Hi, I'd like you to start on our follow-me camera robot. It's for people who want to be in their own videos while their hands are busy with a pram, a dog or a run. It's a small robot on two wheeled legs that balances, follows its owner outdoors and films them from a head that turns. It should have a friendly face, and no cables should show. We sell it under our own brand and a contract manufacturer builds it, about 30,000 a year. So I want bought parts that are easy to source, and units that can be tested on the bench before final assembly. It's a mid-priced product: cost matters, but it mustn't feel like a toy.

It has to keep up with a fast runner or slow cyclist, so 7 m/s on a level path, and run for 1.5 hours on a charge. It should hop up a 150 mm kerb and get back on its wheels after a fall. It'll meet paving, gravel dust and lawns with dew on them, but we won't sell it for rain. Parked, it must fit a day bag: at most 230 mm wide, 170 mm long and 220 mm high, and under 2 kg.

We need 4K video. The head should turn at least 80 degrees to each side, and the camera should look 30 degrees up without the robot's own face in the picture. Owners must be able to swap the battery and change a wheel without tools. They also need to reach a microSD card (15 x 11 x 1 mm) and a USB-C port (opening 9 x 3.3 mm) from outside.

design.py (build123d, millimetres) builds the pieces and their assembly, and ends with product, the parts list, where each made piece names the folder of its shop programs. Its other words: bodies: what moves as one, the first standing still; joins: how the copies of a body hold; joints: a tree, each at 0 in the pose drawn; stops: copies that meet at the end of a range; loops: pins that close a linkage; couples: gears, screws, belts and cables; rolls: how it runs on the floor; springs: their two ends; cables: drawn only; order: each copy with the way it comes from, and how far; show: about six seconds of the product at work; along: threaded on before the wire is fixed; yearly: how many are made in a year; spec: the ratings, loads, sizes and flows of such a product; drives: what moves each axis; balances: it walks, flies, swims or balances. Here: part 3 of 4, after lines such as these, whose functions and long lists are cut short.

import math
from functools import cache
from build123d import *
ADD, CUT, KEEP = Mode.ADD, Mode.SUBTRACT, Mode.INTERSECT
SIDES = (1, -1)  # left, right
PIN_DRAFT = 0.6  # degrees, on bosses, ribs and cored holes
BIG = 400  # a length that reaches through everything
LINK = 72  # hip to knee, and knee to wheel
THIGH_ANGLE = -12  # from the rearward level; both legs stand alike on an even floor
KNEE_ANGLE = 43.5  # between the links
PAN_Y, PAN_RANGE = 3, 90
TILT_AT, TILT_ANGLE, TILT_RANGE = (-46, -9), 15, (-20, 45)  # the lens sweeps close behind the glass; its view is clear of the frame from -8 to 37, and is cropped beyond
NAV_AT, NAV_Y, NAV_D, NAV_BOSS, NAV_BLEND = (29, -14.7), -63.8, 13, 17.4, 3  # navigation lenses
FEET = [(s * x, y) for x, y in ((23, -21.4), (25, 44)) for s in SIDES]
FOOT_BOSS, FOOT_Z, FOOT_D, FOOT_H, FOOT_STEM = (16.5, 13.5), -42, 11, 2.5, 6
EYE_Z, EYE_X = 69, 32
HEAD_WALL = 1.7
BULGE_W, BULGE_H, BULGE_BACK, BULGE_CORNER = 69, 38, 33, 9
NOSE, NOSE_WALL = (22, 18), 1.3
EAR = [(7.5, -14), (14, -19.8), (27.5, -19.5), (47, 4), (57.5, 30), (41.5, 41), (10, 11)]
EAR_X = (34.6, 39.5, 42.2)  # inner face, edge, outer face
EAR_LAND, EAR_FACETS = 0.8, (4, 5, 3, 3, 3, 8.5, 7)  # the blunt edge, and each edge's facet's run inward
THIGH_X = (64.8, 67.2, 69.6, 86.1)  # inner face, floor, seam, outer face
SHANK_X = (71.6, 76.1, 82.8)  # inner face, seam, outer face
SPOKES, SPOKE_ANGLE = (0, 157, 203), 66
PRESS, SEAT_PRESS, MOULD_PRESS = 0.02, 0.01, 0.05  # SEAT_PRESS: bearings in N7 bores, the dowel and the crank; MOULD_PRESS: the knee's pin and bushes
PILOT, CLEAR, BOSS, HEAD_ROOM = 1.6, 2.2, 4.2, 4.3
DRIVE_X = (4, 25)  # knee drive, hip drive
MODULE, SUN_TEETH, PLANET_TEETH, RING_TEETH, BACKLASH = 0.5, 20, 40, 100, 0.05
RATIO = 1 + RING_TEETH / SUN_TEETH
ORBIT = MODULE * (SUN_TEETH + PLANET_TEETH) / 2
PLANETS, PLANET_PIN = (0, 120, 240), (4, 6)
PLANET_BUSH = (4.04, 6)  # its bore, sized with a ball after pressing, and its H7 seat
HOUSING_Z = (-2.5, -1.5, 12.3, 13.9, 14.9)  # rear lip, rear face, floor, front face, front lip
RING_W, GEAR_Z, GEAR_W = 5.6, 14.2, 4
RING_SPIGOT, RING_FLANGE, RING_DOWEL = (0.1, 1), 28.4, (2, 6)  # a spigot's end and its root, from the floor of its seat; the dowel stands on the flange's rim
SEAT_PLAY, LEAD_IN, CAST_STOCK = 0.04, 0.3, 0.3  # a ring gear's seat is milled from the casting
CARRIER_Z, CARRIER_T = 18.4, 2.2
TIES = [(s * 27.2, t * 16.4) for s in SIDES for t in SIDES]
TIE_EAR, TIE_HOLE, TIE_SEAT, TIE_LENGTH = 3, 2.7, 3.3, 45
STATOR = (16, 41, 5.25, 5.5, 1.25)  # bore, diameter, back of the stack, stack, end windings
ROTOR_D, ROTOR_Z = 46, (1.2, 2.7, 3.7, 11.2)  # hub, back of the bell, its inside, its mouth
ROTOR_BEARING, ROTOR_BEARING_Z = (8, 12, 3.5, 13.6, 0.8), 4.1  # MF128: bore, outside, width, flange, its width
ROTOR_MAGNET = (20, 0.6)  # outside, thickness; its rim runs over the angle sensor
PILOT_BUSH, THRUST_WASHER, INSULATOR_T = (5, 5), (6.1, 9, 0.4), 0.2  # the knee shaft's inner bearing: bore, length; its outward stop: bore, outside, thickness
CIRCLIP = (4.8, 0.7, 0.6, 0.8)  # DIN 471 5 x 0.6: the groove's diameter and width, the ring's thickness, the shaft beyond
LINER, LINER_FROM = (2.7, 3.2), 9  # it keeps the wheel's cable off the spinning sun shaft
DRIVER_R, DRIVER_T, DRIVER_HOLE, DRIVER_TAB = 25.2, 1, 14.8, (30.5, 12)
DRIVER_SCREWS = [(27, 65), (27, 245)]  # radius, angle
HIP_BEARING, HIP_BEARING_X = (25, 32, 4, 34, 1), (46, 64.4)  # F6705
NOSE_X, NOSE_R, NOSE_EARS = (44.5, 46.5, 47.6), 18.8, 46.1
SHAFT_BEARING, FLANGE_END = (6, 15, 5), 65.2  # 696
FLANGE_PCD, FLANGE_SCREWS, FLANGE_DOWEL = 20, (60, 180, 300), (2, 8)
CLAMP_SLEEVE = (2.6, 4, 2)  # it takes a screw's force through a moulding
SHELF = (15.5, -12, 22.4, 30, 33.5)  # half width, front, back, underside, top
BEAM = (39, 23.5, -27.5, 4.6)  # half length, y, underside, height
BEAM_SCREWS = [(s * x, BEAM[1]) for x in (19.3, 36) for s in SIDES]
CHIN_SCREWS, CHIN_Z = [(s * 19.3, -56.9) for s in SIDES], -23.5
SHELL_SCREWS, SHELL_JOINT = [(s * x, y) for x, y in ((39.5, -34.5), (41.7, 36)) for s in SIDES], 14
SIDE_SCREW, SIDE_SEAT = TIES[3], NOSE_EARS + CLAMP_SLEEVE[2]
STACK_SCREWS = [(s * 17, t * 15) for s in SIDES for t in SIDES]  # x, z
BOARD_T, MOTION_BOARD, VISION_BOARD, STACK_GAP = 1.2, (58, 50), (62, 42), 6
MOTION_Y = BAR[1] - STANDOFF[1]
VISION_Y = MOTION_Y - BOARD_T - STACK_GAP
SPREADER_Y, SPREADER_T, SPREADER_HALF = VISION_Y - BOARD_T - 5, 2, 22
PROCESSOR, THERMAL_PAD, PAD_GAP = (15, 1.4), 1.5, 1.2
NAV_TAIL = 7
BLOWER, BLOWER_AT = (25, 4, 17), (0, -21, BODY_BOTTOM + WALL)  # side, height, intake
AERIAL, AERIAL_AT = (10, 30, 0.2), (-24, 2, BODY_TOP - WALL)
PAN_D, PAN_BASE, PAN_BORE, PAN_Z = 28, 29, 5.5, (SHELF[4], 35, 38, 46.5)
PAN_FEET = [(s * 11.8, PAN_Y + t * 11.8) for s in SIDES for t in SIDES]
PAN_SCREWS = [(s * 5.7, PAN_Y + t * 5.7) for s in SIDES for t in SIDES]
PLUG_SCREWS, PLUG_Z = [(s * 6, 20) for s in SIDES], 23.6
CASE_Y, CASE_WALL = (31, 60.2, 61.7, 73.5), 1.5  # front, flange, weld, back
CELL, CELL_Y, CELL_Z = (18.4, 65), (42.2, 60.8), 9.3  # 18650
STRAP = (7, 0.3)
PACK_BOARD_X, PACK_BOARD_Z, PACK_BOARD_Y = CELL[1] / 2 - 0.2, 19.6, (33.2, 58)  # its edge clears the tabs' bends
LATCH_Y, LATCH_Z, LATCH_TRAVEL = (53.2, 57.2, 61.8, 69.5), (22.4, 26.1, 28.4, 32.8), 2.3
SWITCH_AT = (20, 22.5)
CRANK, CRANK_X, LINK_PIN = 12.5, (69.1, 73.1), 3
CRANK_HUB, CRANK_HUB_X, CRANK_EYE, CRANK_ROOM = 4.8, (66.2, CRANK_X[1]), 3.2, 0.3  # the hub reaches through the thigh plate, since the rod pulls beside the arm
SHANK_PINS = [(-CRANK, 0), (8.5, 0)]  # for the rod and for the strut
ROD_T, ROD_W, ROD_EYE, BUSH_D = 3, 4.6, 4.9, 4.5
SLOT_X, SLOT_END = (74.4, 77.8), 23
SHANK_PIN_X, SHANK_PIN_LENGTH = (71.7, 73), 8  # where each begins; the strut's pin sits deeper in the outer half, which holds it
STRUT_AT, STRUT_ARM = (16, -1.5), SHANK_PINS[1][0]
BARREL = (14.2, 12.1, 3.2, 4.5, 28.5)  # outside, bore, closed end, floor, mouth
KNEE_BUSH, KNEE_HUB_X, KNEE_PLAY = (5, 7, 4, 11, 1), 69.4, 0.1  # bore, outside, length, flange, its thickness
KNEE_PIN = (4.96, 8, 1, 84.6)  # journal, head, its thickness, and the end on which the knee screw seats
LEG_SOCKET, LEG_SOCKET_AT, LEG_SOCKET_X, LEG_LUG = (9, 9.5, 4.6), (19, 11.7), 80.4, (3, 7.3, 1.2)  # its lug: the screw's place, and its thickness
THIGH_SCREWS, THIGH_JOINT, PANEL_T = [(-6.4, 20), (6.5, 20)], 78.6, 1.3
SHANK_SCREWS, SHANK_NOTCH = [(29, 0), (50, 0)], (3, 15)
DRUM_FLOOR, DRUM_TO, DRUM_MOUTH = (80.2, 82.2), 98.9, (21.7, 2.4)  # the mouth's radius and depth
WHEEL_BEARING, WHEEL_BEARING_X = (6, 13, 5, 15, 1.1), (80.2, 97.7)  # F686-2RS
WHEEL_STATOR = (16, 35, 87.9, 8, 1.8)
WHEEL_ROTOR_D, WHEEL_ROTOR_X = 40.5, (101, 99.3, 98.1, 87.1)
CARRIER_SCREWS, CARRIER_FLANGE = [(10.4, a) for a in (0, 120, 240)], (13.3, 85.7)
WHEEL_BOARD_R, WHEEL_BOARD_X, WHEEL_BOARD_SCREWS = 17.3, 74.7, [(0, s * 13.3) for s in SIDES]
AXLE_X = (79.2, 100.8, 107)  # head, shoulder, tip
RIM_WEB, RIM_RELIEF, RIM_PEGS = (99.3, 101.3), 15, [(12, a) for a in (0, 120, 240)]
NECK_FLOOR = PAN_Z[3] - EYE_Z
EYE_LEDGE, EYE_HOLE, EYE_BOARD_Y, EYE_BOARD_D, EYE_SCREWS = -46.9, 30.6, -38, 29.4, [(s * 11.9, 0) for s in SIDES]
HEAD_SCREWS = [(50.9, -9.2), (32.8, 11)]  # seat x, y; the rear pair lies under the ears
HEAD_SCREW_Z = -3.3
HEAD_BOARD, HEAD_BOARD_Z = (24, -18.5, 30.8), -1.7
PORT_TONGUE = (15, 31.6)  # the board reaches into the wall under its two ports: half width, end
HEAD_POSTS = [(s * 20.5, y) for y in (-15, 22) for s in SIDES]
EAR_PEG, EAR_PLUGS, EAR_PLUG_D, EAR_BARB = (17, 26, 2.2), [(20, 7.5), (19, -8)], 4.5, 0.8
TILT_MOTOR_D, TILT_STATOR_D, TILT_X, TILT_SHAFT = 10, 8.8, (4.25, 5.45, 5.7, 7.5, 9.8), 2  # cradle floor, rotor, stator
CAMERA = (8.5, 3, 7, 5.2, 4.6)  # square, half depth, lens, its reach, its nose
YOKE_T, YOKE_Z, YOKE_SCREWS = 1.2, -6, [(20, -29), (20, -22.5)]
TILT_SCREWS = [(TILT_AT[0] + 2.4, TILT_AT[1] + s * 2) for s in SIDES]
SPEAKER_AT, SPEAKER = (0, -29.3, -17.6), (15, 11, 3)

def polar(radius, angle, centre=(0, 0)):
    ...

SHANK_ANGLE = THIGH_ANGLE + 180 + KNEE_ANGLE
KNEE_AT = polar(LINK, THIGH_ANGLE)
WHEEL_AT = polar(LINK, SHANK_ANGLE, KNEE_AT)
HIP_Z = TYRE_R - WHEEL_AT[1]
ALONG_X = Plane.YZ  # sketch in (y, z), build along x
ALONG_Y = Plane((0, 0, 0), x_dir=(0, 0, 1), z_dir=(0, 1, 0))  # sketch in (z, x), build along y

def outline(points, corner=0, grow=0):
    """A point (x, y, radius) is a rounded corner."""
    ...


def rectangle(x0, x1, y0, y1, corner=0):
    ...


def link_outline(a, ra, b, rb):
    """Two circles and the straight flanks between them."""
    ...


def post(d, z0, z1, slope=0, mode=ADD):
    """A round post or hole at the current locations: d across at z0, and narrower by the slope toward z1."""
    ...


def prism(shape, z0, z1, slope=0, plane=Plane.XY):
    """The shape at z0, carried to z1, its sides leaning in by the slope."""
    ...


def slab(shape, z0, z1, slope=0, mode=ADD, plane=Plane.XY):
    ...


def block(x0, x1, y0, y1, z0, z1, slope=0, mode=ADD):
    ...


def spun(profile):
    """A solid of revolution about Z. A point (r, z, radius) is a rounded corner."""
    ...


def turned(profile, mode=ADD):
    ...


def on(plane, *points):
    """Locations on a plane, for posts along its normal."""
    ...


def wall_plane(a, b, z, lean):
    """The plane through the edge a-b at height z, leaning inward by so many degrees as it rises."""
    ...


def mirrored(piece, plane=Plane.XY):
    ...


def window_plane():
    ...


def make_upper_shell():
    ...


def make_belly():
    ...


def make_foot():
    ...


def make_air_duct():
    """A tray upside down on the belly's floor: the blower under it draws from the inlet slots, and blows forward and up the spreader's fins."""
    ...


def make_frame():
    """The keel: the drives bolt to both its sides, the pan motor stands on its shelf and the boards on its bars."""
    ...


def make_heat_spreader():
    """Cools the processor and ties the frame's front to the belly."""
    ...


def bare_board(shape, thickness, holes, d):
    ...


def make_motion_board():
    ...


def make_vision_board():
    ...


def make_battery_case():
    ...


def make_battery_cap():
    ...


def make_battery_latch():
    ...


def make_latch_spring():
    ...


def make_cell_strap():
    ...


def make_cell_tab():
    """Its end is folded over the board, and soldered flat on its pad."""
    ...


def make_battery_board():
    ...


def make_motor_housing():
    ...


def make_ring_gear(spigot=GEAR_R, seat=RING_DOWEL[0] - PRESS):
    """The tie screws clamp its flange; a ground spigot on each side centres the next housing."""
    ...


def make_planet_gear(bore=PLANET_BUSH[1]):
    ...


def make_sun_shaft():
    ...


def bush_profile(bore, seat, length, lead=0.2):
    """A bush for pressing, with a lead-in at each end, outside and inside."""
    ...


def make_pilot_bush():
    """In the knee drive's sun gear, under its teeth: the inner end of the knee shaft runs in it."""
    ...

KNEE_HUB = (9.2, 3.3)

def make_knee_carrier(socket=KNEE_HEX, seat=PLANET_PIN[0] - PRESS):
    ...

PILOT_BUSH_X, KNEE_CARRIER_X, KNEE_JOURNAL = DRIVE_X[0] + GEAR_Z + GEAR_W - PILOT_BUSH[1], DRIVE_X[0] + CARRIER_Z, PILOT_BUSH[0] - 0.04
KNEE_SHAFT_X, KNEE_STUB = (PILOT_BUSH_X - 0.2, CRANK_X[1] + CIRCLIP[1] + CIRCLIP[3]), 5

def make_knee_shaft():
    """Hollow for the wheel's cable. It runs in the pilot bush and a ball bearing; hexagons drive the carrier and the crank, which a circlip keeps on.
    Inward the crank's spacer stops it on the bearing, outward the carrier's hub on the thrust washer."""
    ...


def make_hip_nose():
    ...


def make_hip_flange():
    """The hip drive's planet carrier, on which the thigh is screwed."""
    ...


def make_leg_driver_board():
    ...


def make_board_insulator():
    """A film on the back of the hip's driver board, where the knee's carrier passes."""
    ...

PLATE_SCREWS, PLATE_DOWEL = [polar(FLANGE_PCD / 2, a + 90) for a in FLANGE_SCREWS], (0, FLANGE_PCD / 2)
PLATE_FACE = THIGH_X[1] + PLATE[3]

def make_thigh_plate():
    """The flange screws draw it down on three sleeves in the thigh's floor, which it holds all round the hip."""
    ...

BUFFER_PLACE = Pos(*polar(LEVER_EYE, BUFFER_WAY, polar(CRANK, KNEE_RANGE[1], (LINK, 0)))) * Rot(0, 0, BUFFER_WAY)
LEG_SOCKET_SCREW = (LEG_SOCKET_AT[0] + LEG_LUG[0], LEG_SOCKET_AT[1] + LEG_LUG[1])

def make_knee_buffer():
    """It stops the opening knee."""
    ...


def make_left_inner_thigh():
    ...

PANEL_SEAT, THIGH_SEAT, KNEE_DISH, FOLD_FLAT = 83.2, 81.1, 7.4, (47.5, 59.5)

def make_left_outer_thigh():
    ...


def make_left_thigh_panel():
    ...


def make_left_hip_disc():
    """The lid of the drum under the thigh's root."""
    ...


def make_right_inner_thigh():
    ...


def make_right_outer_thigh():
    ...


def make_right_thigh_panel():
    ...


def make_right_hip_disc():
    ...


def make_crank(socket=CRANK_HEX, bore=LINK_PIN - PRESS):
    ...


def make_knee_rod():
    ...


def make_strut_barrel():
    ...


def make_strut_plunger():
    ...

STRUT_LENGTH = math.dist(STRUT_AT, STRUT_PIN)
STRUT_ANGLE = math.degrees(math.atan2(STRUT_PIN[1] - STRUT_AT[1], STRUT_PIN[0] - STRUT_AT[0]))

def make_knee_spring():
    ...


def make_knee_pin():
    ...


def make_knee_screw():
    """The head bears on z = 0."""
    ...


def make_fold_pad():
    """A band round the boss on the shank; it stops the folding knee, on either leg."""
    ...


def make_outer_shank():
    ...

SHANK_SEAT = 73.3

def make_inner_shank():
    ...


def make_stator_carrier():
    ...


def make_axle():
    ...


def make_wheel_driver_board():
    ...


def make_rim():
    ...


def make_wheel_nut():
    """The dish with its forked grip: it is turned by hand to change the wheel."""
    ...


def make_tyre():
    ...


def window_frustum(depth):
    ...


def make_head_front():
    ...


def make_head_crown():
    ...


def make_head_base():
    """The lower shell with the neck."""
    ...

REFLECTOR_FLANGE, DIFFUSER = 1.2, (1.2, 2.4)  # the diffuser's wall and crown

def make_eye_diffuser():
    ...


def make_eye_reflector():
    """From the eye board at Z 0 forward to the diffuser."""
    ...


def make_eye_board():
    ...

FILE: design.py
GLASS, APERTURE = (15, 11.2, 0.7), (14.2, 10.5)


@cache
def make_camera_bezel():
    with BuildPart() as bezel:
        add(window_frustum(NOSE_WALL))
        slab(rectangle(-GLASS[0] / 2, GLASS[0] / 2, -GLASS[1] / 2, GLASS[1] / 2, 0.8), 0, -GLASS[2], mode=CUT)
        slab(rectangle(-APERTURE[0] / 2, APERTURE[0] / 2, -APERTURE[1] / 2, APERTURE[1] / 2, 1), 0, -HEAD_WALL - 1, mode=CUT)
    return bezel.part


def tilt_shaft_outline(play=0):
    with BuildSketch() as shape:
        Circle(TILT_SHAFT / 2 + play)
        add(rectangle(TILT_SHAFT / 2 - 0.4 + play, 2, -2, 2), mode=CUT)
    return shape.sketch


@cache
def make_camera_cradle():
    """About the tilt axis, the lens toward -y."""
    half, depth = CAMERA[0] / 2, CAMERA[1]
    with BuildPart() as cradle:
        slab(rectangle(-depth, depth, -half - 1.2, half + 1.2, 0.6), TILT_X[0], TILT_X[1], plane=ALONG_X)
        for side in SIDES:
            slab(rectangle(-depth + 0.6, depth - 0.6, side * (half + 0.05), side * (half + 1.2)), TILT_X[0], -1, PIN_DRAFT, plane=ALONG_X)
        slab(tilt_shaft_outline(0.05), TILT_X[0], TILT_X[1], mode=CUT, plane=ALONG_X)
    return cradle.part


YOKE_FOOT, YOKE_ARM = (23.5, -32.5, -19), (TILT_AT[0] - 0.2, -15)  # its tip and ends; the arm's tip and lower edge
YOKE_BEND = (YOKE_Z - YOKE_T, TILT_X[4] + 2 * YOKE_T)  # the bend's centre: z, x


def bracket_flanges():
    """The corners of the foot (x, y) and of the arm (y, z), each from one end of the bend round to the other."""
    (tip, y0, y1), (nose, low), (z, x), relief = YOKE_FOOT, YOKE_ARM, YOKE_BEND, YOKE_FOOT[1] - 1.6
    return [(x, y0), (tip, y0, 1.5), (tip, y1, 1.5), (x, y1)], [(y1, z), (y1, low, 1.5), (nose, low, 1.5), (nose, YOKE_Z + 1, 1.5), (relief, YOKE_Z + 1, 0.8), (relief, z)]


@cache
def make_tilt_bracket():
    x, t, top = TILT_X[4], YOKE_T, YOKE_Z + YOKE_T
    (_, y0, y1), (foot, arm) = YOKE_FOOT, bracket_flanges()
    with BuildPart() as bracket:
        with BuildSketch(ALONG_Y.offset(y0)):
            with Locations(YOKE_BEND):
                Circle(2 * t)
                Circle(t, mode=CUT)
                Rectangle(2 * t, 2 * t, align=(Align.MIN, Align.MAX), mode=KEEP)
        extrude(amount=y1 - y0)
        slab(outline(foot), YOKE_Z, top)
        slab(outline(arm), x, x + t, plane=ALONG_X)
        with Locations(*YOKE_SCREWS):
            post(CLEAR, YOKE_Z, top, mode=CUT)
        with on(ALONG_X, *TILT_SCREWS):
            post(1.8, x, x + t, mode=CUT)
    return bracket.part


@cache
def make_head_board():
    (half, front, back), (tongue, end) = HEAD_BOARD, PORT_TONGUE
    corners = [(half, front, 2), (half, back, 2), (tongue + 1, back), (tongue, end)]
    return bare_board(outline(corners + [(-x, *more) for x, *more in corners[::-1]]), BOARD_T, HEAD_POSTS, CLEAR)


@cache
def make_left_ear():
    inner, edge, outer = EAR_X
    y0, y1, half = EAR_PEG
    inside = BULGE_W / 2 - HEAD_WALL - 0.1
    with BuildPart() as ear:
        slab(outline(EAR, 3), edge, outer, 12, plane=ALONG_X)
        for a, b, run in zip(EAR, EAR[1:] + EAR[:1], EAR_FACETS):
            facet = wall_plane(a, b, edge + EAR_LAND, math.degrees(math.atan2(run, outer - edge - EAR_LAND)))
            split(bisect_by=Plane(ALONG_X.location * facet.location), keep=Keep.BOTTOM)
        slab(outline(EAR, 3), edge, inner, 28, plane=ALONG_X)
        slab(rectangle(y0, y1, -half, half), inner, inside - 1, 3, plane=ALONG_X)  # a key between two barbed plugs
        r, barb = EAR_PLUG_D / 2, inside - 0.1
        with on(ALONG_X, *EAR_PLUGS):
            turned([(0, inner), (r, inner), (r, barb), (r + EAR_BARB, barb), (r + EAR_BARB, barb - 0.4), (r - 0.5, barb - 2.5), (0, barb - 2.5)])
    return ear.part


@cache
def make_right_ear():
    return mirrored(make_left_ear(), Plane.YZ)


# ---------------------------------------------------------------- bought parts

def screw(d, length, head, height, drive, point=0):
    """The head bears on z = 0. drive: a hexagon's size across flats, or 0 for a cross recess."""
    r, tip = d / 2, (0.2 if point else d * 0.38)
    with BuildPart() as piece:
        turned([(0, -length), (tip, -length), (r, -length + (point or d * 0.12)), (r, 0), (head / 2, 0), (head / 2, height * 0.4), (head * 0.32, height), (0, height)])
        with BuildSketch(Plane.XY.offset(height)):
            if drive:
                RegularPolygon(drive / 2, 6, major_radius=False)
            else:
                Rectangle(head * 0.5, head * 0.13)
                Rectangle(head * 0.13, head * 0.5)
        extrude(amount=-height * 0.55, mode=CUT)
    return piece.part


@cache
def make_tapping_screw(length):
    return screw(2, length, 3.8, 1.66, 0, 1.6)


@cache
def make_pan_screw(d, length):  # ISO 7045
    return screw(d, length, 2 * d, 0.8 * d, 0)


@cache
def make_button_screw(length):  # ISO 7380 M2.5
    return screw(2.5, length, 4.7, 1.4, 1.5)


@cache
def make_countersunk_screw(length):  # ISO 7046 M2.5
    with BuildPart() as piece:
        turned([(0, -length), (1, -length), (1.25, 0.25 - length), (1.25, -1.5), (2.35, -0.4), (2.35, 0), (0, 0)])
        for w, h in ((1.3, 0.3), (0.3, 1.3)):
            block(-w, w, -h, h, 0, -0.7, mode=CUT)
    return piece.part


@cache
def make_dowel(d, length):  # ISO 2338
    r, c = d / 2, d / 10
    return spun([(0, 0), (r - c, 0), (r, c), (r, length - c), (r - c, length), (0, length)])


@cache
def make_headed_pin(d, length):  # the head bears on z = 0
    return spun([(0, -length), (d / 2 - 0.3, -length), (d / 2, 0.5 - length), (d / 2, 0), (d / 2 + 1, 0), (d / 2 + 1, 0.6), (d / 2 + 0.6, 1), (0, 1)])


@cache
def make_sleeve(bore, outside, length):
    """Spacers, washers, bushes, sleeving and ring magnets."""
    return spun([(bore / 2, 0), (outside / 2, 0), (outside / 2, length), (bore / 2, length)])


@cache
def make_insert(d, length):
    return spun([(d / 2, -length), (d / 2 + 0.5, -length), (d / 2 + 0.5, 0), (d / 2, 0)])


def make_inner_ring(size):
    bore, outside, width = size[:3]
    r, shoulder = bore / 2, (bore + 0.32 * (outside - bore)) / 2
    return spun([(r, 0.15), (r + 0.15, 0), (shoulder, 0), (shoulder, width), (r + 0.15, width), (r, width - 0.15)])


@cache
def make_outer_ring(size):
    """With the balls and shields; a flange lies at z = 0."""
    bore, outside, width, flange, flange_w = (*size, 0, 0)[:5]
    inside, shield = (bore + 0.32 * (outside - bore) + 0.06) / 2, (bore + 0.72 * (outside - bore)) / 2
    rim = [(flange / 2, 0), (flange / 2, flange_w), (outside / 2, flange_w)] if flange else [(outside / 2 - 0.15, 0), (outside / 2, 0.15)]
    return spun([(inside, 0.15), (shield, 0.15), (shield, 0), *rim, (outside / 2, width - 0.15), (outside / 2 - 0.15, width), (shield, width), (shield, width - 0.15), (inside, width - 0.15)])


@cache
def make_planet_bush():
    return spun(bush_profile(*PLANET_BUSH, GEAR_W))


@cache
def make_knee_bush():
    """Its flange lies at z = 0."""
    bore, outside, length, flange, thickness = KNEE_BUSH
    r, big = bore / 2, outside / 2
    return spun([(r, LEAD_IN), (r + LEAD_IN, 0), (flange / 2, 0), (flange / 2, thickness), (big, thickness), (big, length - LEAD_IN), (big - LEAD_IN, length), (r, length)])


@cache
def make_circlip():
    """DIN 471 5 x 0.6, sprung into its groove."""
    r, ring, lug, gap = CIRCLIP[0] / 2, 1.1, 2.5, 0.8
    with BuildPart() as clip:
        with BuildSketch():
            with Locations((0, 0.2 * ring)):
                Circle(r + 0.8 * ring)
            add(rectangle(-2.1, 2.1, -r - lug, 0))
            Circle(r + lug, mode=KEEP)
            Circle(r, mode=CUT)
            add(rectangle(-gap / 2, gap / 2, -BIG, 0), mode=CUT)
            with Locations((-1.25, -3.7), (1.25, -3.7)):
                Circle(0.5, mode=CUT)
        extrude(amount=CIRCLIP[2])
    return clip.part


@cache
def make_stator(size):
    """Twelve wound teeth on a laminated core."""
    bore, outside, z, stack, winding = size
    with BuildPart() as stator:
        post(outside, z, z + stack)
        post(bore, z, z + stack, mode=CUT)
        with PolarLocations(0, 12):
            slab(outline([(10.2, -2.2), (outside / 2 - 1.4, -outside / 11), (outside / 2 - 1.4, outside / 11), (10.2, 2.2)]), z - winding, z + stack + winding)
    return stator.part


ROTOR_HUB = 9.4


@cache
def make_leg_rotor():
    hub, back, inside, mouth = ROTOR_Z
    bore, gap = (ROTOR_BEARING[0] - PRESS) / 2, STATOR[1] / 2 + 0.3
    with BuildPart() as rotor:
        turned([(bore, hub), (ROTOR_HUB / 2, hub), (ROTOR_HUB / 2, back), (ROTOR_D / 2, back), (ROTOR_D / 2, mouth), (gap, mouth), (gap, inside), (4.6, inside), (4.6, ROTOR_BEARING_Z), (bore, ROTOR_BEARING_Z)])
        with PolarLocations(14, 6):
            post(9, back, inside, mode=CUT)
    return rotor.part


@cache
def make_wheel_rotor():
    hub, back, inside, mouth = WHEEL_ROTOR_X
    bore, gap, ring = (WHEEL_BEARING[0] - PRESS) / 2, WHEEL_STATOR[1] / 2 + 0.3, WHEEL_BEARING_X[1]
    with BuildPart() as rotor:
        turned([(bore, ring), (4, ring), (4, inside), (gap, inside), (gap, mouth), (WHEEL_ROTOR_D / 2, mouth), (WHEEL_ROTOR_D / 2, back), (4.5, back), (4.5, hub), (bore, hub)])
        with Locations(*(polar(*p) for p in RIM_PEGS)):
            post(3.5, inside, back, mode=CUT)
    return rotor.part


SENSOR_MAGNET = (6, 1.5)


@cache
def make_axle_magnet():
    return spun([(0, 0), (SENSOR_MAGNET[0] / 2, 0), (SENSOR_MAGNET[0] / 2, SENSOR_MAGNET[1]), (0, SENSOR_MAGNET[1])])


PAN_SPINDLE = 9


@cache
def make_pan_stator():
    foot, base, top, _ = PAN_Z
    with BuildPart() as stator:
        slab(rectangle(-PAN_BASE / 2, PAN_BASE / 2, PAN_Y - PAN_BASE / 2, PAN_Y + PAN_BASE / 2, 2), foot, base)
        with Locations((0, PAN_Y)):
            post(PAN_D, base, top)
            post(PAN_SPINDLE + 0.06, foot, top, mode=CUT)
            post(PAN_SPINDLE + 3, foot, base, mode=CUT)
        with Locations(*PAN_FEET):
            post(CLEAR, foot, base, mode=CUT)
    return stator.part


@cache
def make_pan_rotor():
    foot, base, stator, top = PAN_Z
    bore, r = PAN_BORE / 2, PAN_SPINDLE / 2
    with BuildPart() as rotor:
        with Locations((0, PAN_Y)):
            turned([(bore, foot + 0.3), (r + 1, foot + 0.3), (r + 1, base - 0.05), (r, base - 0.05), (r, stator + 0.05), (PAN_D / 2, stator + 0.05), (PAN_D / 2, top), (bore, top)])
        with Locations(*PAN_SCREWS):
            post(2, top, top - 4, mode=CUT)
    return rotor.part

@cache
def make_tilt_stator():
    _, _, _, front, back = TILT_X
    with BuildPart() as stator:
        with on(ALONG_X, TILT_AT):
            post(TILT_STATOR_D, front, back)
            post(TILT_SHAFT + 0.06, front, back, mode=CUT)
            post(3.2, back - 0.8, back, mode=CUT)
        with on(ALONG_X, *TILT_SCREWS):
            post(1.6, front, back, mode=CUT)
    return stator.part


@cache
def make_tilt_rotor():
    floor, _, bell, stator, back = TILT_X
    r = TILT_SHAFT / 2
    with BuildPart() as rotor:
        with on(ALONG_X, (0, 0)):
            turned([(0, bell - 0.3), (2.5, bell - 0.3), (2.5, bell), (TILT_MOTOR_D / 2, bell), (TILT_MOTOR_D / 2, stator - 0.05), (r, stator - 0.05), (r, back - 0.75), (1.4, back - 0.75), (1.4, back - 0.2), (0, back - 0.2)])
        slab(tilt_shaft_outline(), floor + 0.1, bell, plane=ALONG_X)
    return rotor.part


def lens(nose, d, front, back):
    """A barrel along y with stepped rings and a domed glass."""
    r, way = nose / 2, math.copysign(1, back - front)
    steps = [(0, 0.5), (0.2 * r, 0.6), (0.36 * r, 1), (0.5 * r, 1), (0.5 * r, 0.6), (0.8 * r, 0.4), (0.8 * r, 0), (r, 0)]
    with on(ALONG_Y, (0, 0)):
        turned([(x, front + way * depth) for x, depth in steps] + [(d / 2, back), (0, back)])


@cache
def make_main_camera():
    side, depth, d, reach, nose = CAMERA
    with BuildPart() as camera:
        Box(side, 2 * depth, side)
        lens(nose, d, -reach, -depth)
    return camera.part


@cache
def make_navigation_camera():
    with BuildPart() as camera:
        lens(NAV_D - 0.1, NAV_D - 0.1, NAV_Y + 0.2, SPREADER_Y - SPREADER_T)
        with on(ALONG_Y, (0, 0)):
            post(NAV_TAIL, SPREADER_Y - SPREADER_T, SPREADER_Y + 2)
    return camera.part


@cache
def make_window_glass():
    return prism(rectangle(-GLASS[0] / 2 + 0.05, GLASS[0] / 2 - 0.05, -GLASS[1] / 2 + 0.05, GLASS[1] / 2 - 0.05, 0.8), -GLASS[2], -0.15)


@cache
def make_speaker():
    """The diaphragm faces -Z."""
    length, width, height = SPEAKER
    with BuildPart() as speaker:
        slab(rectangle(-length / 2, length / 2, -width / 2, width / 2, 1), 0, height)
        slab(rectangle(1.2 - length / 2, length / 2 - 1.2, 1.2 - width / 2, width / 2 - 1.2, 1.5), 0, 0.5, mode=CUT)
    return speaker.part


@cache
def make_cell():
    r, length = CELL[0] / 2, CELL[1]
    return spun([(0, 0), (r - 0.4, 0), (r, 0.5), (r, length - 1.7), (r - 0.4, length - 1.2), (3.3, length - 1.2), (3.3, length), (0, length)])


@cache
def make_chip(side, height):
    return prism(rectangle(-side / 2, side / 2, -side / 2, side / 2), 0, height)


@cache
def make_battery_plug():
    back = CASE_Y[0] - 0.2
    with BuildPart() as plug:
        block(-9, 9, SHELF[2] + 0.5, back, PLUG_Z - 2.7, SHELF[4] + 2)
        block(-9, 9, PAN_Y + PAN_BASE / 2 + 0.3, back, SHELF[4], SHELF[4] + 2)
        slab(rectangle(PLUG_Z - 1.6, PLUG_Z + 1.6, -4, 4, 0.8), back, back + 8, plane=ALONG_Y)
        chamfer(edges().group_by(Axis.Y)[-1], 0.6)
        with Locations(*PLUG_SCREWS):
            post(CLEAR, SHELF[4], SHELF[4] + 2, mode=CUT)
    return plug.part


@cache
def make_battery_socket():
    front = PACK_BOARD_Y[0]
    with BuildPart() as socket:
        block(-5.2, 5.2, front, front + 11, PACK_BOARD_Z + BOARD_T, PLUG_Z + 2.6)
        slab(rectangle(PLUG_Z - 1.65, PLUG_Z + 1.65, -4.05, 4.05, 0.8), front, front + 6.5, mode=CUT, plane=ALONG_Y)
        chamfer(faces().sort_by(Axis.Y)[0].inner_wires()[0].edges(), 0.5)
    return socket.part


def plug_tongue(grow=0):
    """Its chamfered corners key it."""
    half, thick = LEG_SOCKET[1] / 2 - 0.8, LEG_SOCKET[2] / 2 - 0.8
    return outline([(-half, -thick), (half - 0.8, -thick), (half, 0.8 - thick), (half, thick - 0.8), (half - 0.8, thick), (-half, thick)], grow=grow)


@cache
def make_leg_socket():
    (length, width, thickness), (x, y, lug) = LEG_SOCKET, LEG_LUG
    with BuildPart() as socket:
        block(0, length, -width / 2, width / 2, -thickness / 2, thickness / 2)
        slab(link_outline((x, 0), 2.2, (x, y), 2.2), -lug / 2, lug / 2)
        with Locations((x, y)):
            Hole(CLEAR / 2)
        slab(plug_tongue(), length, length - 5, mode=CUT, plane=ALONG_X)
    return socket.part


@cache
def make_leg_plug():
    length, width, thickness = LEG_SOCKET
    with BuildPart() as plug:
        block(length, length + 5, -width / 2, width / 2, -thickness / 2, thickness / 2)
        slab(plug_tongue(PRESS / 2), length, length - 4.8, plane=ALONG_X)
        chamfer(edges().group_by(Axis.X)[0], LEAD_IN)
    return plug.part


@cache
def make_blower():
    side, height, intake = BLOWER
    with BuildPart() as blower:
        block(-side / 2, side / 2, -side / 2, side / 2, 0, height)
        post(side - 2, 0.5, height - 0.5, mode=CUT)
        block(1 - side / 2, side / 2 - 3, -side / 2, 0, 0.5, height - 0.5, mode=CUT)
        post(intake, 0.5, height, mode=CUT)
        post(intake / 2, 0.5, height - 0.3)
    return blower.part


@cache
def make_aerial():
    width, length, thickness = AERIAL
    return prism(rectangle(-width / 2, width / 2, -length / 2, length / 2, 1), 0, -thickness)


@cache
def make_power_switch():
    return spun([(0, -8), (4, -8), (4, 0), (4.8, 0), (4.6, 0.7), (3.2, 0.7), (3.2, 0.3), (3, 0.3), (3, 1), (0, 1)])


# ---------------------------------------------------------------- places

BODY = Pos(0, 0, HIP_Z)
HEAD = BODY * Pos(0, 0, EYE_Z)
FLIP = Rot(180, 0, 0)
CRANK_ANGLE = THIGH_ANGLE + KNEE_ANGLE
FLANGE_ANGLE = THIGH_ANGLE + 90
HIP = BODY * ALONG_X.location
THIGH_PLACE = HIP * Rot(0, 0, THIGH_ANGLE)
CAMERA_PLACE = HEAD * Pos(0, *TILT_AT) * Rot(-TILT_ANGLE, 0, 0)
WINDOW_PLACE = HEAD * window_plane().location
FORWARD = Rot(90, 0, 0)  # turns a piece's Z to the front
REARWARD = Rot(-90, 0, 0)


def pair(place):
    """The place on the left leg, and on the right one turned over, so that Z points outward on both."""
    return [place, place * FLIP]


def within(places, *inner):
    return [place * at for place in places for at in inner]


def spots(points, z, turn=Location()):
    return [Pos(*p, z) * turn for p in points]


def up(z):
    return Pos(0, 0, z)


def thigh_spots(points, x, turn=Location()):
    return [place * up(x) * turn for side in (0, 1) for p in points for place in [pair(THIGH_PLACE * Pos(*p))[side]]]


def bearing_pair(ends):
    """Two bearings with their flanges apart."""
    return up(ends[0]), up(ends[1]) * FLIP


def spacer_length(size, ends):
    """Between the inner rings of a pair, so that the clamp doesn't pass through the balls."""
    return ends[1] - ends[0] - 2 * size[2]


LEGS = pair(HIP)
DRIVES = within(LEGS, *map(up, DRIVE_X))  # left knee, left hip, right knee, right hip
CARRIER_ANGLES = [side * angle for side in SIDES for angle in (CRANK_ANGLE, FLANGE_ANGLE)]
ROTORS = [drive * Rot(0, 0, RATIO * angle + 180 / SUN_TEETH) for drive, angle in zip(DRIVES, CARRIER_ANGLES)]
PLANET_PLACES = [drive * Pos(*polar(ORBIT, angle + a)) * Rot(0, 0, (angle + a) * (1 - RING_TEETH / PLANET_TEETH)) for drive, angle in zip(DRIVES, CARRIER_ANGLES) for a in PLANETS]
ROTOR_BEARINGS = within(DRIVES, *bearing_pair((ROTOR_BEARING_Z, HOUSING_Z[3])))
CRANKS, FLANGES = pair(HIP * Rot(0, 0, CRANK_ANGLE)), pair(HIP * Rot(0, 0, FLANGE_ANGLE))
HIP_BEARINGS = within(LEGS, *bearing_pair(HIP_BEARING_X))
SHAFT_BEARINGS = within(LEGS, up(FLANGE_END - SHAFT_BEARING[2]))
KNEES = pair(THIGH_PLACE * Pos(LINK, 0))
SHANKS = pair(HIP * Pos(*KNEE_AT) * Rot(0, 0, SHANK_ANGLE))
DRUMS = within(SHANKS, Pos(LINK, 0))
WHEEL_BEARINGS = within(DRUMS, *bearing_pair(WHEEL_BEARING_X))
WHEELS = pair(HIP * Pos(*WHEEL_AT) * Rot(0, 0, SPOKE_ANGLE))
RODS = [THIGH_PLACE * Pos(*polar(CRANK, KNEE_ANGLE), side * SHANK_X[1] - ROD_T / 2) for side in SIDES]
LEG_SOCKETS = [THIGH_PLACE * Pos(*LEG_SOCKET_AT, side * LEG_SOCKET_X) for side in SIDES]
BARRELS = within(pair(THIGH_PLACE * Pos(*STRUT_AT) * Rot(0, 0, STRUT_ANGLE)), up(SHANK_X[1]))
PLUNGERS = within(BARRELS, Pos(STRUT_LENGTH, 0) * Rot(0, 0, 180))
EYES = [HEAD * Pos(side * EYE_X, EYE_BOARD_Y, 0) * FORWARD * Rot(0, 0, 90) for side in SIDES]
OUTWARD = {side: Rot(0, side * 90, 0) for side in SIDES}
CELL_PLACES = [(CELL_Y[0], CELL_Z), (CELL_Y[0], -CELL_Z), (CELL_Y[1], -CELL_Z), (CELL_Y[1], CELL_Z)]  # in series
STRAP_BACK = -CELL[1] / 2 - STRAP[1]
STRAPS = [HIP * Pos(*CELL_PLACES[k], x) * Rot(0, 0, turn) for k, x, turn in ((0, STRAP_BACK, -90), (1, CELL[1] / 2, 0), (2, STRAP_BACK, 90))]
VISION_FACE = BODY * Pos(0, VISION_Y - BOARD_T, 0) * FORWARD
HIP_TIES = [leg * Pos(y, side * z, NOSE_EARS) for leg, side in zip(LEGS, SIDES) for y, z in TIES[:3]]

if __name__ == "__main__":
    assembly = Compound(children=[
        BODY * make_frame(),  # Frame-1
        BODY * Pos(0, PAN_Y, SHELF[3]) * make_sleeve(PAN_BORE - 0.2, PAN_BORE + 0.95, SHELF[4] - SHELF[3]),  # Cable bush-1
        BODY * make_upper_shell(),  # Upper shell-1
        BODY * make_belly(),  # Belly-1
        *[BODY * at * make_foot() for at in spots(FEET, FOOT_Z)],  # Foot
        *[BODY * at * make_tapping_screw(8) for at in spots(SHELL_SCREWS, SHELL_JOINT - 1.6, FLIP)],  # Shell screw
        *[BODY * at * make_pan_screw(2, 5) for at in spots(BEAM_SCREWS, BEAM[2] - 1.6, FLIP) + spots(CHIN_SCREWS, CHIN_Z - 1.6, FLIP)],  # Belly screw
        *[BODY * Pos(side * SIDE_SEAT, *SIDE_SCREW) * OUTWARD[side] * make_button_screw(TIE_LENGTH) for side in SIDES],  # Side screw
        *[BODY * Pos(side * NOSE_EARS, *SIDE_SCREW) * OUTWARD[side] * make_sleeve(*CLAMP_SLEEVE) for side in SIDES],  # Side sleeve
        BODY * Pos(*BLOWER_AT) * make_blower(),  # Blower-1
        BODY * make_air_duct(),  # Air duct-1
        BODY * Pos(*AERIAL_AT) * make_aerial(),  # Aerial-1
        BODY * Pos(0, MOTION_Y, 0) * FORWARD * make_motion_board(),  # Motion board-1
        BODY * Pos(0, VISION_Y, 0) * FORWARD * make_vision_board(),  # Vision board-1
        VISION_FACE * make_chip(*PROCESSOR),  # Processor-1
        VISION_FACE * up(PROCESSOR[1]) * make_chip(PROCESSOR[0], THERMAL_PAD),  # Thermal pad-1
        *[BODY * Pos(x, MOTION_Y - BOARD_T, z) * FORWARD * make_sleeve(TIE_HOLE, 5, STACK_GAP) for x, z in STACK_SCREWS],  # Board spacer
        BODY * make_heat_spreader(),  # Heat spreader-1
        *[BODY * Pos(x, SPREADER_Y - SPREADER_T, z) * FORWARD * make_button_screw(20) for x, z in STACK_SCREWS],  # Stack screw
        *[BODY * Pos(side * NAV_AT[0], 0, NAV_AT[1]) * make_navigation_camera() for side in SIDES],  # Navigation camera
        BODY * make_battery_plug(),  # Battery plug-1
        *[BODY * at * make_pan_screw(2, 5) for at in spots(PAN_FEET, PAN_Z[1]) + spots(PLUG_SCREWS, SHELF[4] + 2)],  # Shelf screw
        BODY * make_battery_case(),  # Battery case-1
        BODY * make_battery_cap(),  # Battery cap-1
        BODY * make_battery_latch(),  # Battery latch-1
        BODY * Pos(0, (LATCH_Y[2] + LATCH_Y[3] - 1) / 2, LATCH_Z[0] - LATCH_TRAVEL) * make_latch_spring(),  # Latch spring-1
        *[BODY * Pos(-way * CELL[1] / 2, y, z) * OUTWARD[way] * make_cell() for (y, z), way in zip(CELL_PLACES, SIDES * 2)],  # Cell
        *[at * make_cell_strap() for at in STRAPS],  # Cell strap
        *[HIP * Pos(y, CELL_Z, CELL[1] / 2) * Rot(0, 0, 90) * make_cell_tab() for y in CELL_Y],  # Cell tab
        BODY * up(PACK_BOARD_Z) * make_battery_board(),  # Battery board-1
        BODY * make_battery_socket(),  # Battery socket-1
        BODY * Pos(SWITCH_AT[0], CASE_Y[3], SWITCH_AT[1]) * REARWARD * make_power_switch(),  # Power switch-1
        *[at * make_motor_housing() for at in DRIVES],  # Motor housing
        *[at * make_stator(STATOR) for at in DRIVES],  # Leg stator
        *[at * make_leg_rotor() for at in ROTORS],  # Leg rotor
        *[at * make_sun_shaft() for at in ROTORS],  # Sun shaft
        *[at * up(ROTOR_Z[1] - ROTOR_MAGNET[1]) * make_sleeve(ROTOR_HUB + 0.04, *ROTOR_MAGNET) for at in ROTORS],  # Rotor magnet
        *[at * make_outer_ring(ROTOR_BEARING) for at in ROTOR_BEARINGS],  # Rotor bearing outer ring
        *[at * make_inner_ring(ROTOR_BEARING) for at in ROTOR_BEARINGS],  # Rotor bearing inner ring
        *[at * up(ROTOR_BEARING_Z + ROTOR_BEARING[2]) * make_sleeve(8.05, 9.2, spacer_length(ROTOR_BEARING, (ROTOR_BEARING_Z, HOUSING_Z[3]))) for at in ROTORS],  # Rotor spacer
        *[at * make_leg_driver_board() for at in DRIVES],  # Leg driver board
        *[at * up(-INSULATOR_T) * make_board_insulator() for at in DRIVES[1::2]],  # Board insulator
        *[at * make_pan_screw(1.6, 4) for at in within(DRIVES, *spots([polar(*p) for p in DRIVER_SCREWS], 0, FLIP))],  # Driver screw
        *[at * up(HOUSING_Z[3]) * make_ring_gear() for at in DRIVES],  # Ring gear
        *[at * Pos(RING_FLANGE, 0, HOUSING_Z[3] + (RING_W - RING_DOWEL[1]) / 2) * make_dowel(*RING_DOWEL) for at in DRIVES],  # Ring dowel
        *[at * up(GEAR_Z) * make_planet_gear() for at in PLANET_PLACES],  # Planet gear
        *[at * up(GEAR_Z) * make_planet_bush() for at in PLANET_PLACES],  # Planet bush
        *[at * up(CARRIER_Z + CARRIER_T - PLANET_PIN[1]) * make_dowel(*PLANET_PIN) for at in PLANET_PLACES],  # Planet pin
        *[at * up(KNEE_CARRIER_X) * make_knee_carrier() for at in CRANKS],  # Knee carrier
        *[at * make_knee_shaft() for at in CRANKS],  # Knee shaft
        *[at * up(PILOT_BUSH_X) * make_pilot_bush() for at in LEGS],  # Pilot bush
        *[at * up(KNEE_CARRIER_X + KNEE_HUB[1]) * make_sleeve(*THRUST_WASHER) for at in CRANKS],  # Thrust washer
        *[at * up(LINER_FROM) * make_sleeve(*LINER, KNEE_SHAFT_X[1] - LINER_FROM) for at in CRANKS],  # Cable liner
        *[at * Rot(0, 0, turn) * make_hip_nose() for at, turn in zip(LEGS, (0, 180))],  # Hip nose
        *[at * make_button_screw(TIE_LENGTH) for at in HIP_TIES],  # Tie screw
        *[at * make_outer_ring(HIP_BEARING) for at in HIP_BEARINGS],  # Hip bearing outer ring
        *[at * make_inner_ring(HIP_BEARING) for at in HIP_BEARINGS],  # Hip bearing inner ring
        *[at * up(HIP_BEARING_X[0] + HIP_BEARING[2]) * make_sleeve(HIP_BEARING[0] + 0.05, 27.2, spacer_length(HIP_BEARING, HIP_BEARING_X)) for at in LEGS],  # Hip spacer
        *[at * make_hip_flange() for at in FLANGES],  # Hip flange
        *[at * Pos(FLANGE_PCD / 2, 0, PLATE_FACE - FLANGE_DOWEL[1]) * make_dowel(*FLANGE_DOWEL) for at in FLANGES],  # Flange dowel
        *[at * make_sleeve(*CLAMP_SLEEVE) for at in thigh_spots(PLATE_SCREWS, FLANGE_END)],  # Thigh sleeve
        *[at * Rot(0, 0, -90) * up(THIGH_X[1]) * make_thigh_plate() for at in FLANGES],  # Thigh plate
        *[at * make_countersunk_screw(10) for at in thigh_spots(PLATE_SCREWS, PLATE_FACE)],  # Flange screw
        *[at * make_outer_ring(SHAFT_BEARING) for at in SHAFT_BEARINGS],  # Shaft bearing outer ring
        *[at * make_inner_ring(SHAFT_BEARING) for at in SHAFT_BEARINGS],  # Shaft bearing inner ring
        THIGH_PLACE * make_left_inner_thigh(),  # Left inner thigh-1
        THIGH_PLACE * make_right_inner_thigh(),  # Right inner thigh-1
        THIGH_PLACE * make_left_outer_thigh(),  # Left outer thigh-1
        THIGH_PLACE * make_right_outer_thigh(),  # Right outer thigh-1
        THIGH_PLACE * make_left_thigh_panel(),  # Left thigh panel-1
        THIGH_PLACE * make_right_thigh_panel(),  # Right thigh panel-1
        THIGH_PLACE * make_left_hip_disc(),  # Left hip disc-1
        THIGH_PLACE * make_right_hip_disc(),  # Right hip disc-1
        *[at * make_tapping_screw(10) for at in thigh_spots(THIGH_SCREWS[:1], PANEL_SEAT)],  # Panel screw
        *[at * make_tapping_screw(8) for at in thigh_spots(THIGH_SCREWS[1:], THIGH_SEAT)],  # Thigh screw
        *[at * make_crank() for at in CRANKS],  # Crank
        *[at * up(FLANGE_END) * make_sleeve(6.1, 8, CRANK_HUB_X[0] - FLANGE_END) for at in CRANKS],  # Crank spacer
        *[at * up(CRANK_X[1]) * Rot(0, 0, 90) * make_circlip() for at in CRANKS],  # Crank circlip
        *[at * Pos(CRANK, 0, SLOT_X[1]) * make_headed_pin(LINK_PIN, 8) for at in CRANKS],  # Crank pin
        *[at * make_knee_rod() for at in RODS],  # Knee rod
        *[at * make_sleeve(LINK_PIN + 0.03, BUSH_D, ROD_T) for at in within(RODS, Pos(0, 0), Pos(LINK, 0))],  # Rod bush
        *[at * make_strut_barrel() for at in BARRELS],  # Strut barrel
        *[at * make_strut_plunger() for at in PLUNGERS],  # Strut plunger
        *[at * Pos(BARREL[3], 0) * OUTWARD[1] * make_knee_spring() for at in BARRELS],  # Knee spring
        *[at * make_dowel(LINK_PIN, 16) for at in thigh_spots([STRUT_AT], THIGH_X[1] - 0.6)],  # Strut pin
        *[at * make_knee_pin() for at in KNEES],  # Knee pin
        *[at * up(KNEE_PIN[3]) * make_knee_screw() for at in KNEES],  # Knee screw
        *[at * make_knee_bush() for at in within(SHANKS, *bearing_pair((KNEE_HUB_X, SHANK_X[2])))],  # Knee bush
        *[at * make_knee_buffer() for at in pair(THIGH_PLACE * BUFFER_PLACE)],  # Knee buffer
        *[at * make_fold_pad() for at in SHANKS],  # Fold pad
        *[at * make_leg_socket() for at in LEG_SOCKETS],  # Leg socket
        *[at * make_leg_plug() for at in LEG_SOCKETS],  # Leg plug
        *[at * make_tapping_screw(6) for at in thigh_spots([LEG_SOCKET_SCREW], LEG_SOCKET_X + LEG_LUG[2] / 2)],  # Socket screw
        *[at * make_outer_shank() for at in SHANKS],  # Outer shank
        *[at * make_inner_shank() for at in SHANKS],  # Inner shank
        *[at * make_dowel(LINK_PIN, SHANK_PIN_LENGTH) for at in within(SHANKS, *(Pos(*p, x) for p, x in zip(SHANK_PINS, SHANK_PIN_X)))],  # Shank pin
        *[at * make_tapping_screw(8) for at in within(SHANKS, *spots(SHANK_SCREWS, SHANK_SEAT, FLIP))],  # Shank screw
        *[at * make_stator_carrier() for at in DRUMS],  # Stator carrier
        *[at * make_button_screw(5) for at in within(DRUMS, *spots([polar(*p) for p in CARRIER_SCREWS], DRUM_FLOOR[0], FLIP))],  # Carrier screw
        *[at * make_stator(WHEEL_STATOR) for at in DRUMS],  # Wheel stator
        *[at * up(WHEEL_BOARD_X) * make_wheel_driver_board() for at in DRUMS],  # Wheel driver board
        *[at * make_tapping_screw(6) for at in within(DRUMS, *spots(WHEEL_BOARD_SCREWS, WHEEL_BOARD_X, FLIP))],  # Wheel board screw
        *[at * make_outer_ring(WHEEL_BEARING) for at in WHEEL_BEARINGS],  # Wheel bearing outer ring
        *[at * make_inner_ring(WHEEL_BEARING) for at in WHEEL_BEARINGS],  # Wheel bearing inner ring
        *[at * up(WHEEL_BEARING_X[0] + WHEEL_BEARING[2]) * make_sleeve(6.1, 8, spacer_length(WHEEL_BEARING, WHEEL_BEARING_X)) for at in WHEELS],  # Wheel spacer
        *[at * make_axle() for at in WHEELS],  # Axle
        *[at * up(AXLE_X[0] - SENSOR_MAGNET[1]) * make_axle_magnet() for at in WHEELS],  # Axle magnet
        *[at * make_wheel_rotor() for at in WHEELS],  # Wheel rotor
        *[at * make_rim() for at in WHEELS],  # Rim
        *[at * make_tyre() for at in WHEELS],  # Tyre
        *[at * make_wheel_nut() for at in WHEELS],  # Wheel nut
        *[at * up(RIM_WEB[1]) * FLIP * make_insert(4, 6) for at in WHEELS],  # Wheel nut insert
        BODY * make_pan_stator(),  # Pan stator-1
        BODY * make_pan_rotor(),  # Pan rotor-1
        HEAD * make_head_base(),  # Head base-1
        HEAD * make_head_crown(),  # Head crown-1
        HEAD * make_head_front(),  # Head front-1
        *[HEAD * at * make_pan_screw(2, 5) for at in spots(PAN_SCREWS, NECK_FLOOR + 2)],  # Neck screw
        *[HEAD * Pos(side * x, y, HEAD_SCREW_Z) * OUTWARD[side] * make_tapping_screw(8) for x, y in HEAD_SCREWS[:1] for side in SIDES],  # Head screw
        *[HEAD * Pos(side * x, y, HEAD_SCREW_Z) * OUTWARD[side] * make_tapping_screw(6) for x, y in HEAD_SCREWS[1:] for side in SIDES],  # Head rear screw
        HEAD * up(HEAD_BOARD_Z) * make_head_board(),  # Head board-1
        *[HEAD * at * make_tapping_screw(6) for at in spots(HEAD_POSTS, HEAD_BOARD_Z + BOARD_T) + spots(YOKE_SCREWS, YOKE_Z + YOKE_T)],  # Head inner screw
        HEAD * make_tilt_bracket(),  # Tilt bracket-1
        HEAD * make_tilt_stator(),  # Tilt stator-1
        *[HEAD * Pos(TILT_X[4] + YOKE_T, y, z) * OUTWARD[1] * make_pan_screw(1.6, 3) for y, z in TILT_SCREWS],  # Tilt screw
        CAMERA_PLACE * make_tilt_rotor(),  # Tilt rotor-1
        CAMERA_PLACE * make_camera_cradle(),  # Camera cradle-1
        CAMERA_PLACE * make_main_camera(),  # Main camera-1
        WINDOW_PLACE * make_camera_bezel(),  # Camera bezel-1
        WINDOW_PLACE * make_window_glass(),  # Window glass-1
        HEAD * Pos(*SPEAKER_AT) * make_speaker(),  # Speaker-1
        *[at * make_eye_reflector() for at in EYES],  # Eye reflector
        *[at * up(EYE_BOARD_Y - EYE_LEDGE + REFLECTOR_FLANGE) * make_eye_diffuser() for at in EYES],  # Eye diffuser
        *[at * up(-DRIVER_T) * make_eye_board() for at in EYES],  # Eye board
        *[at * make_tapping_screw(6) for at in within(EYES, *spots(EYE_SCREWS, -DRIVER_T, FLIP))],  # Eye screw
        HEAD * make_left_ear(),  # Left ear-1
        HEAD * make_right_ear(),  # Right ear-1
    ])


# ---------------------------------------------------------------- product

def point(place, x=0, y=0, z=0):
    return [round(v, 3) for v in (place * Pos(x, y, z)).position]


def way(place, x=0, y=0, z=1):
    return [round(v, 4) for v in (place * Pos(x, y, z)).position - place.position]


def of(name, k=0, count=1):
    """The copies that the k-th leg or drive has of a piece, count to each."""
    return [f"{name}-{k * count + n + 1}" for n in range(count)]


def made(name, material, finish, **more):
    return {name: {"folder": name.lower().replace(" ", "_"), "material": material, "finish": finish, **more}}


def bought(name, what, material=None, finish=None, grams=None, **more):
    return {name: {"bought": what, **{k: v for k, v in (("material", material), ("finish", finish), ("grams", grams)) if v}, **more}}


def bearing(name, what, grams):
    return bought(f"{name} outer ring", what, "bearing steel", "steel", round(0.65 * grams, 2)) | bought(f"{name} inner ring", what, "bearing steel", "steel", round(0.35 * grams, 2))


def thread(male, d, pitch, start, end):
    return {"male": male, "d": d, "pitch": pitch, "from": list(start), "to": list(end)}


def put(copies, direction=None, travel=60):
    return {"put": [copies] if isinstance(copies, str) else copies, **({"from": direction, "travel": travel} if direction else {})}


def hinge(name, on_body, at, axis=(1, 0, 0), **more):
    return {"name": name, "type": "hinge", "on": on_body, "moves": name, "at": at, "axis": list(axis), **more}


WHITE, GREY, RED = "#e6e2da plastic", "#d9d7d2 plastic", "#d8403a plastic"
NYLON, SINTERED, DIE_CAST = "PA6-GF30", "sintered steel", "aluminium A380"
LEG_MOTOR = "frameless outer-rotor brushless motor 41 x 5.5, 200 rpm/V, 0.15 N m, 0.46 N m at 10 A"
WHEEL_MOTOR = "frameless outer-rotor brushless motor 35 x 8, 200 rpm/V, 0.12 N m, 0.35 N m at 7.5 A"
PAN_MOTOR = "brushless gimbal motor 28 x 13, hollow shaft, with bearings and angle sensor, 0.03 N m, 0.06 N m at 0.8 A"
TILT_MOTOR = "brushless gimbal motor 10 x 4, with bearings and angle sensor, 0.001 N m, 0.002 N m at 0.3 A"

pieces = {}
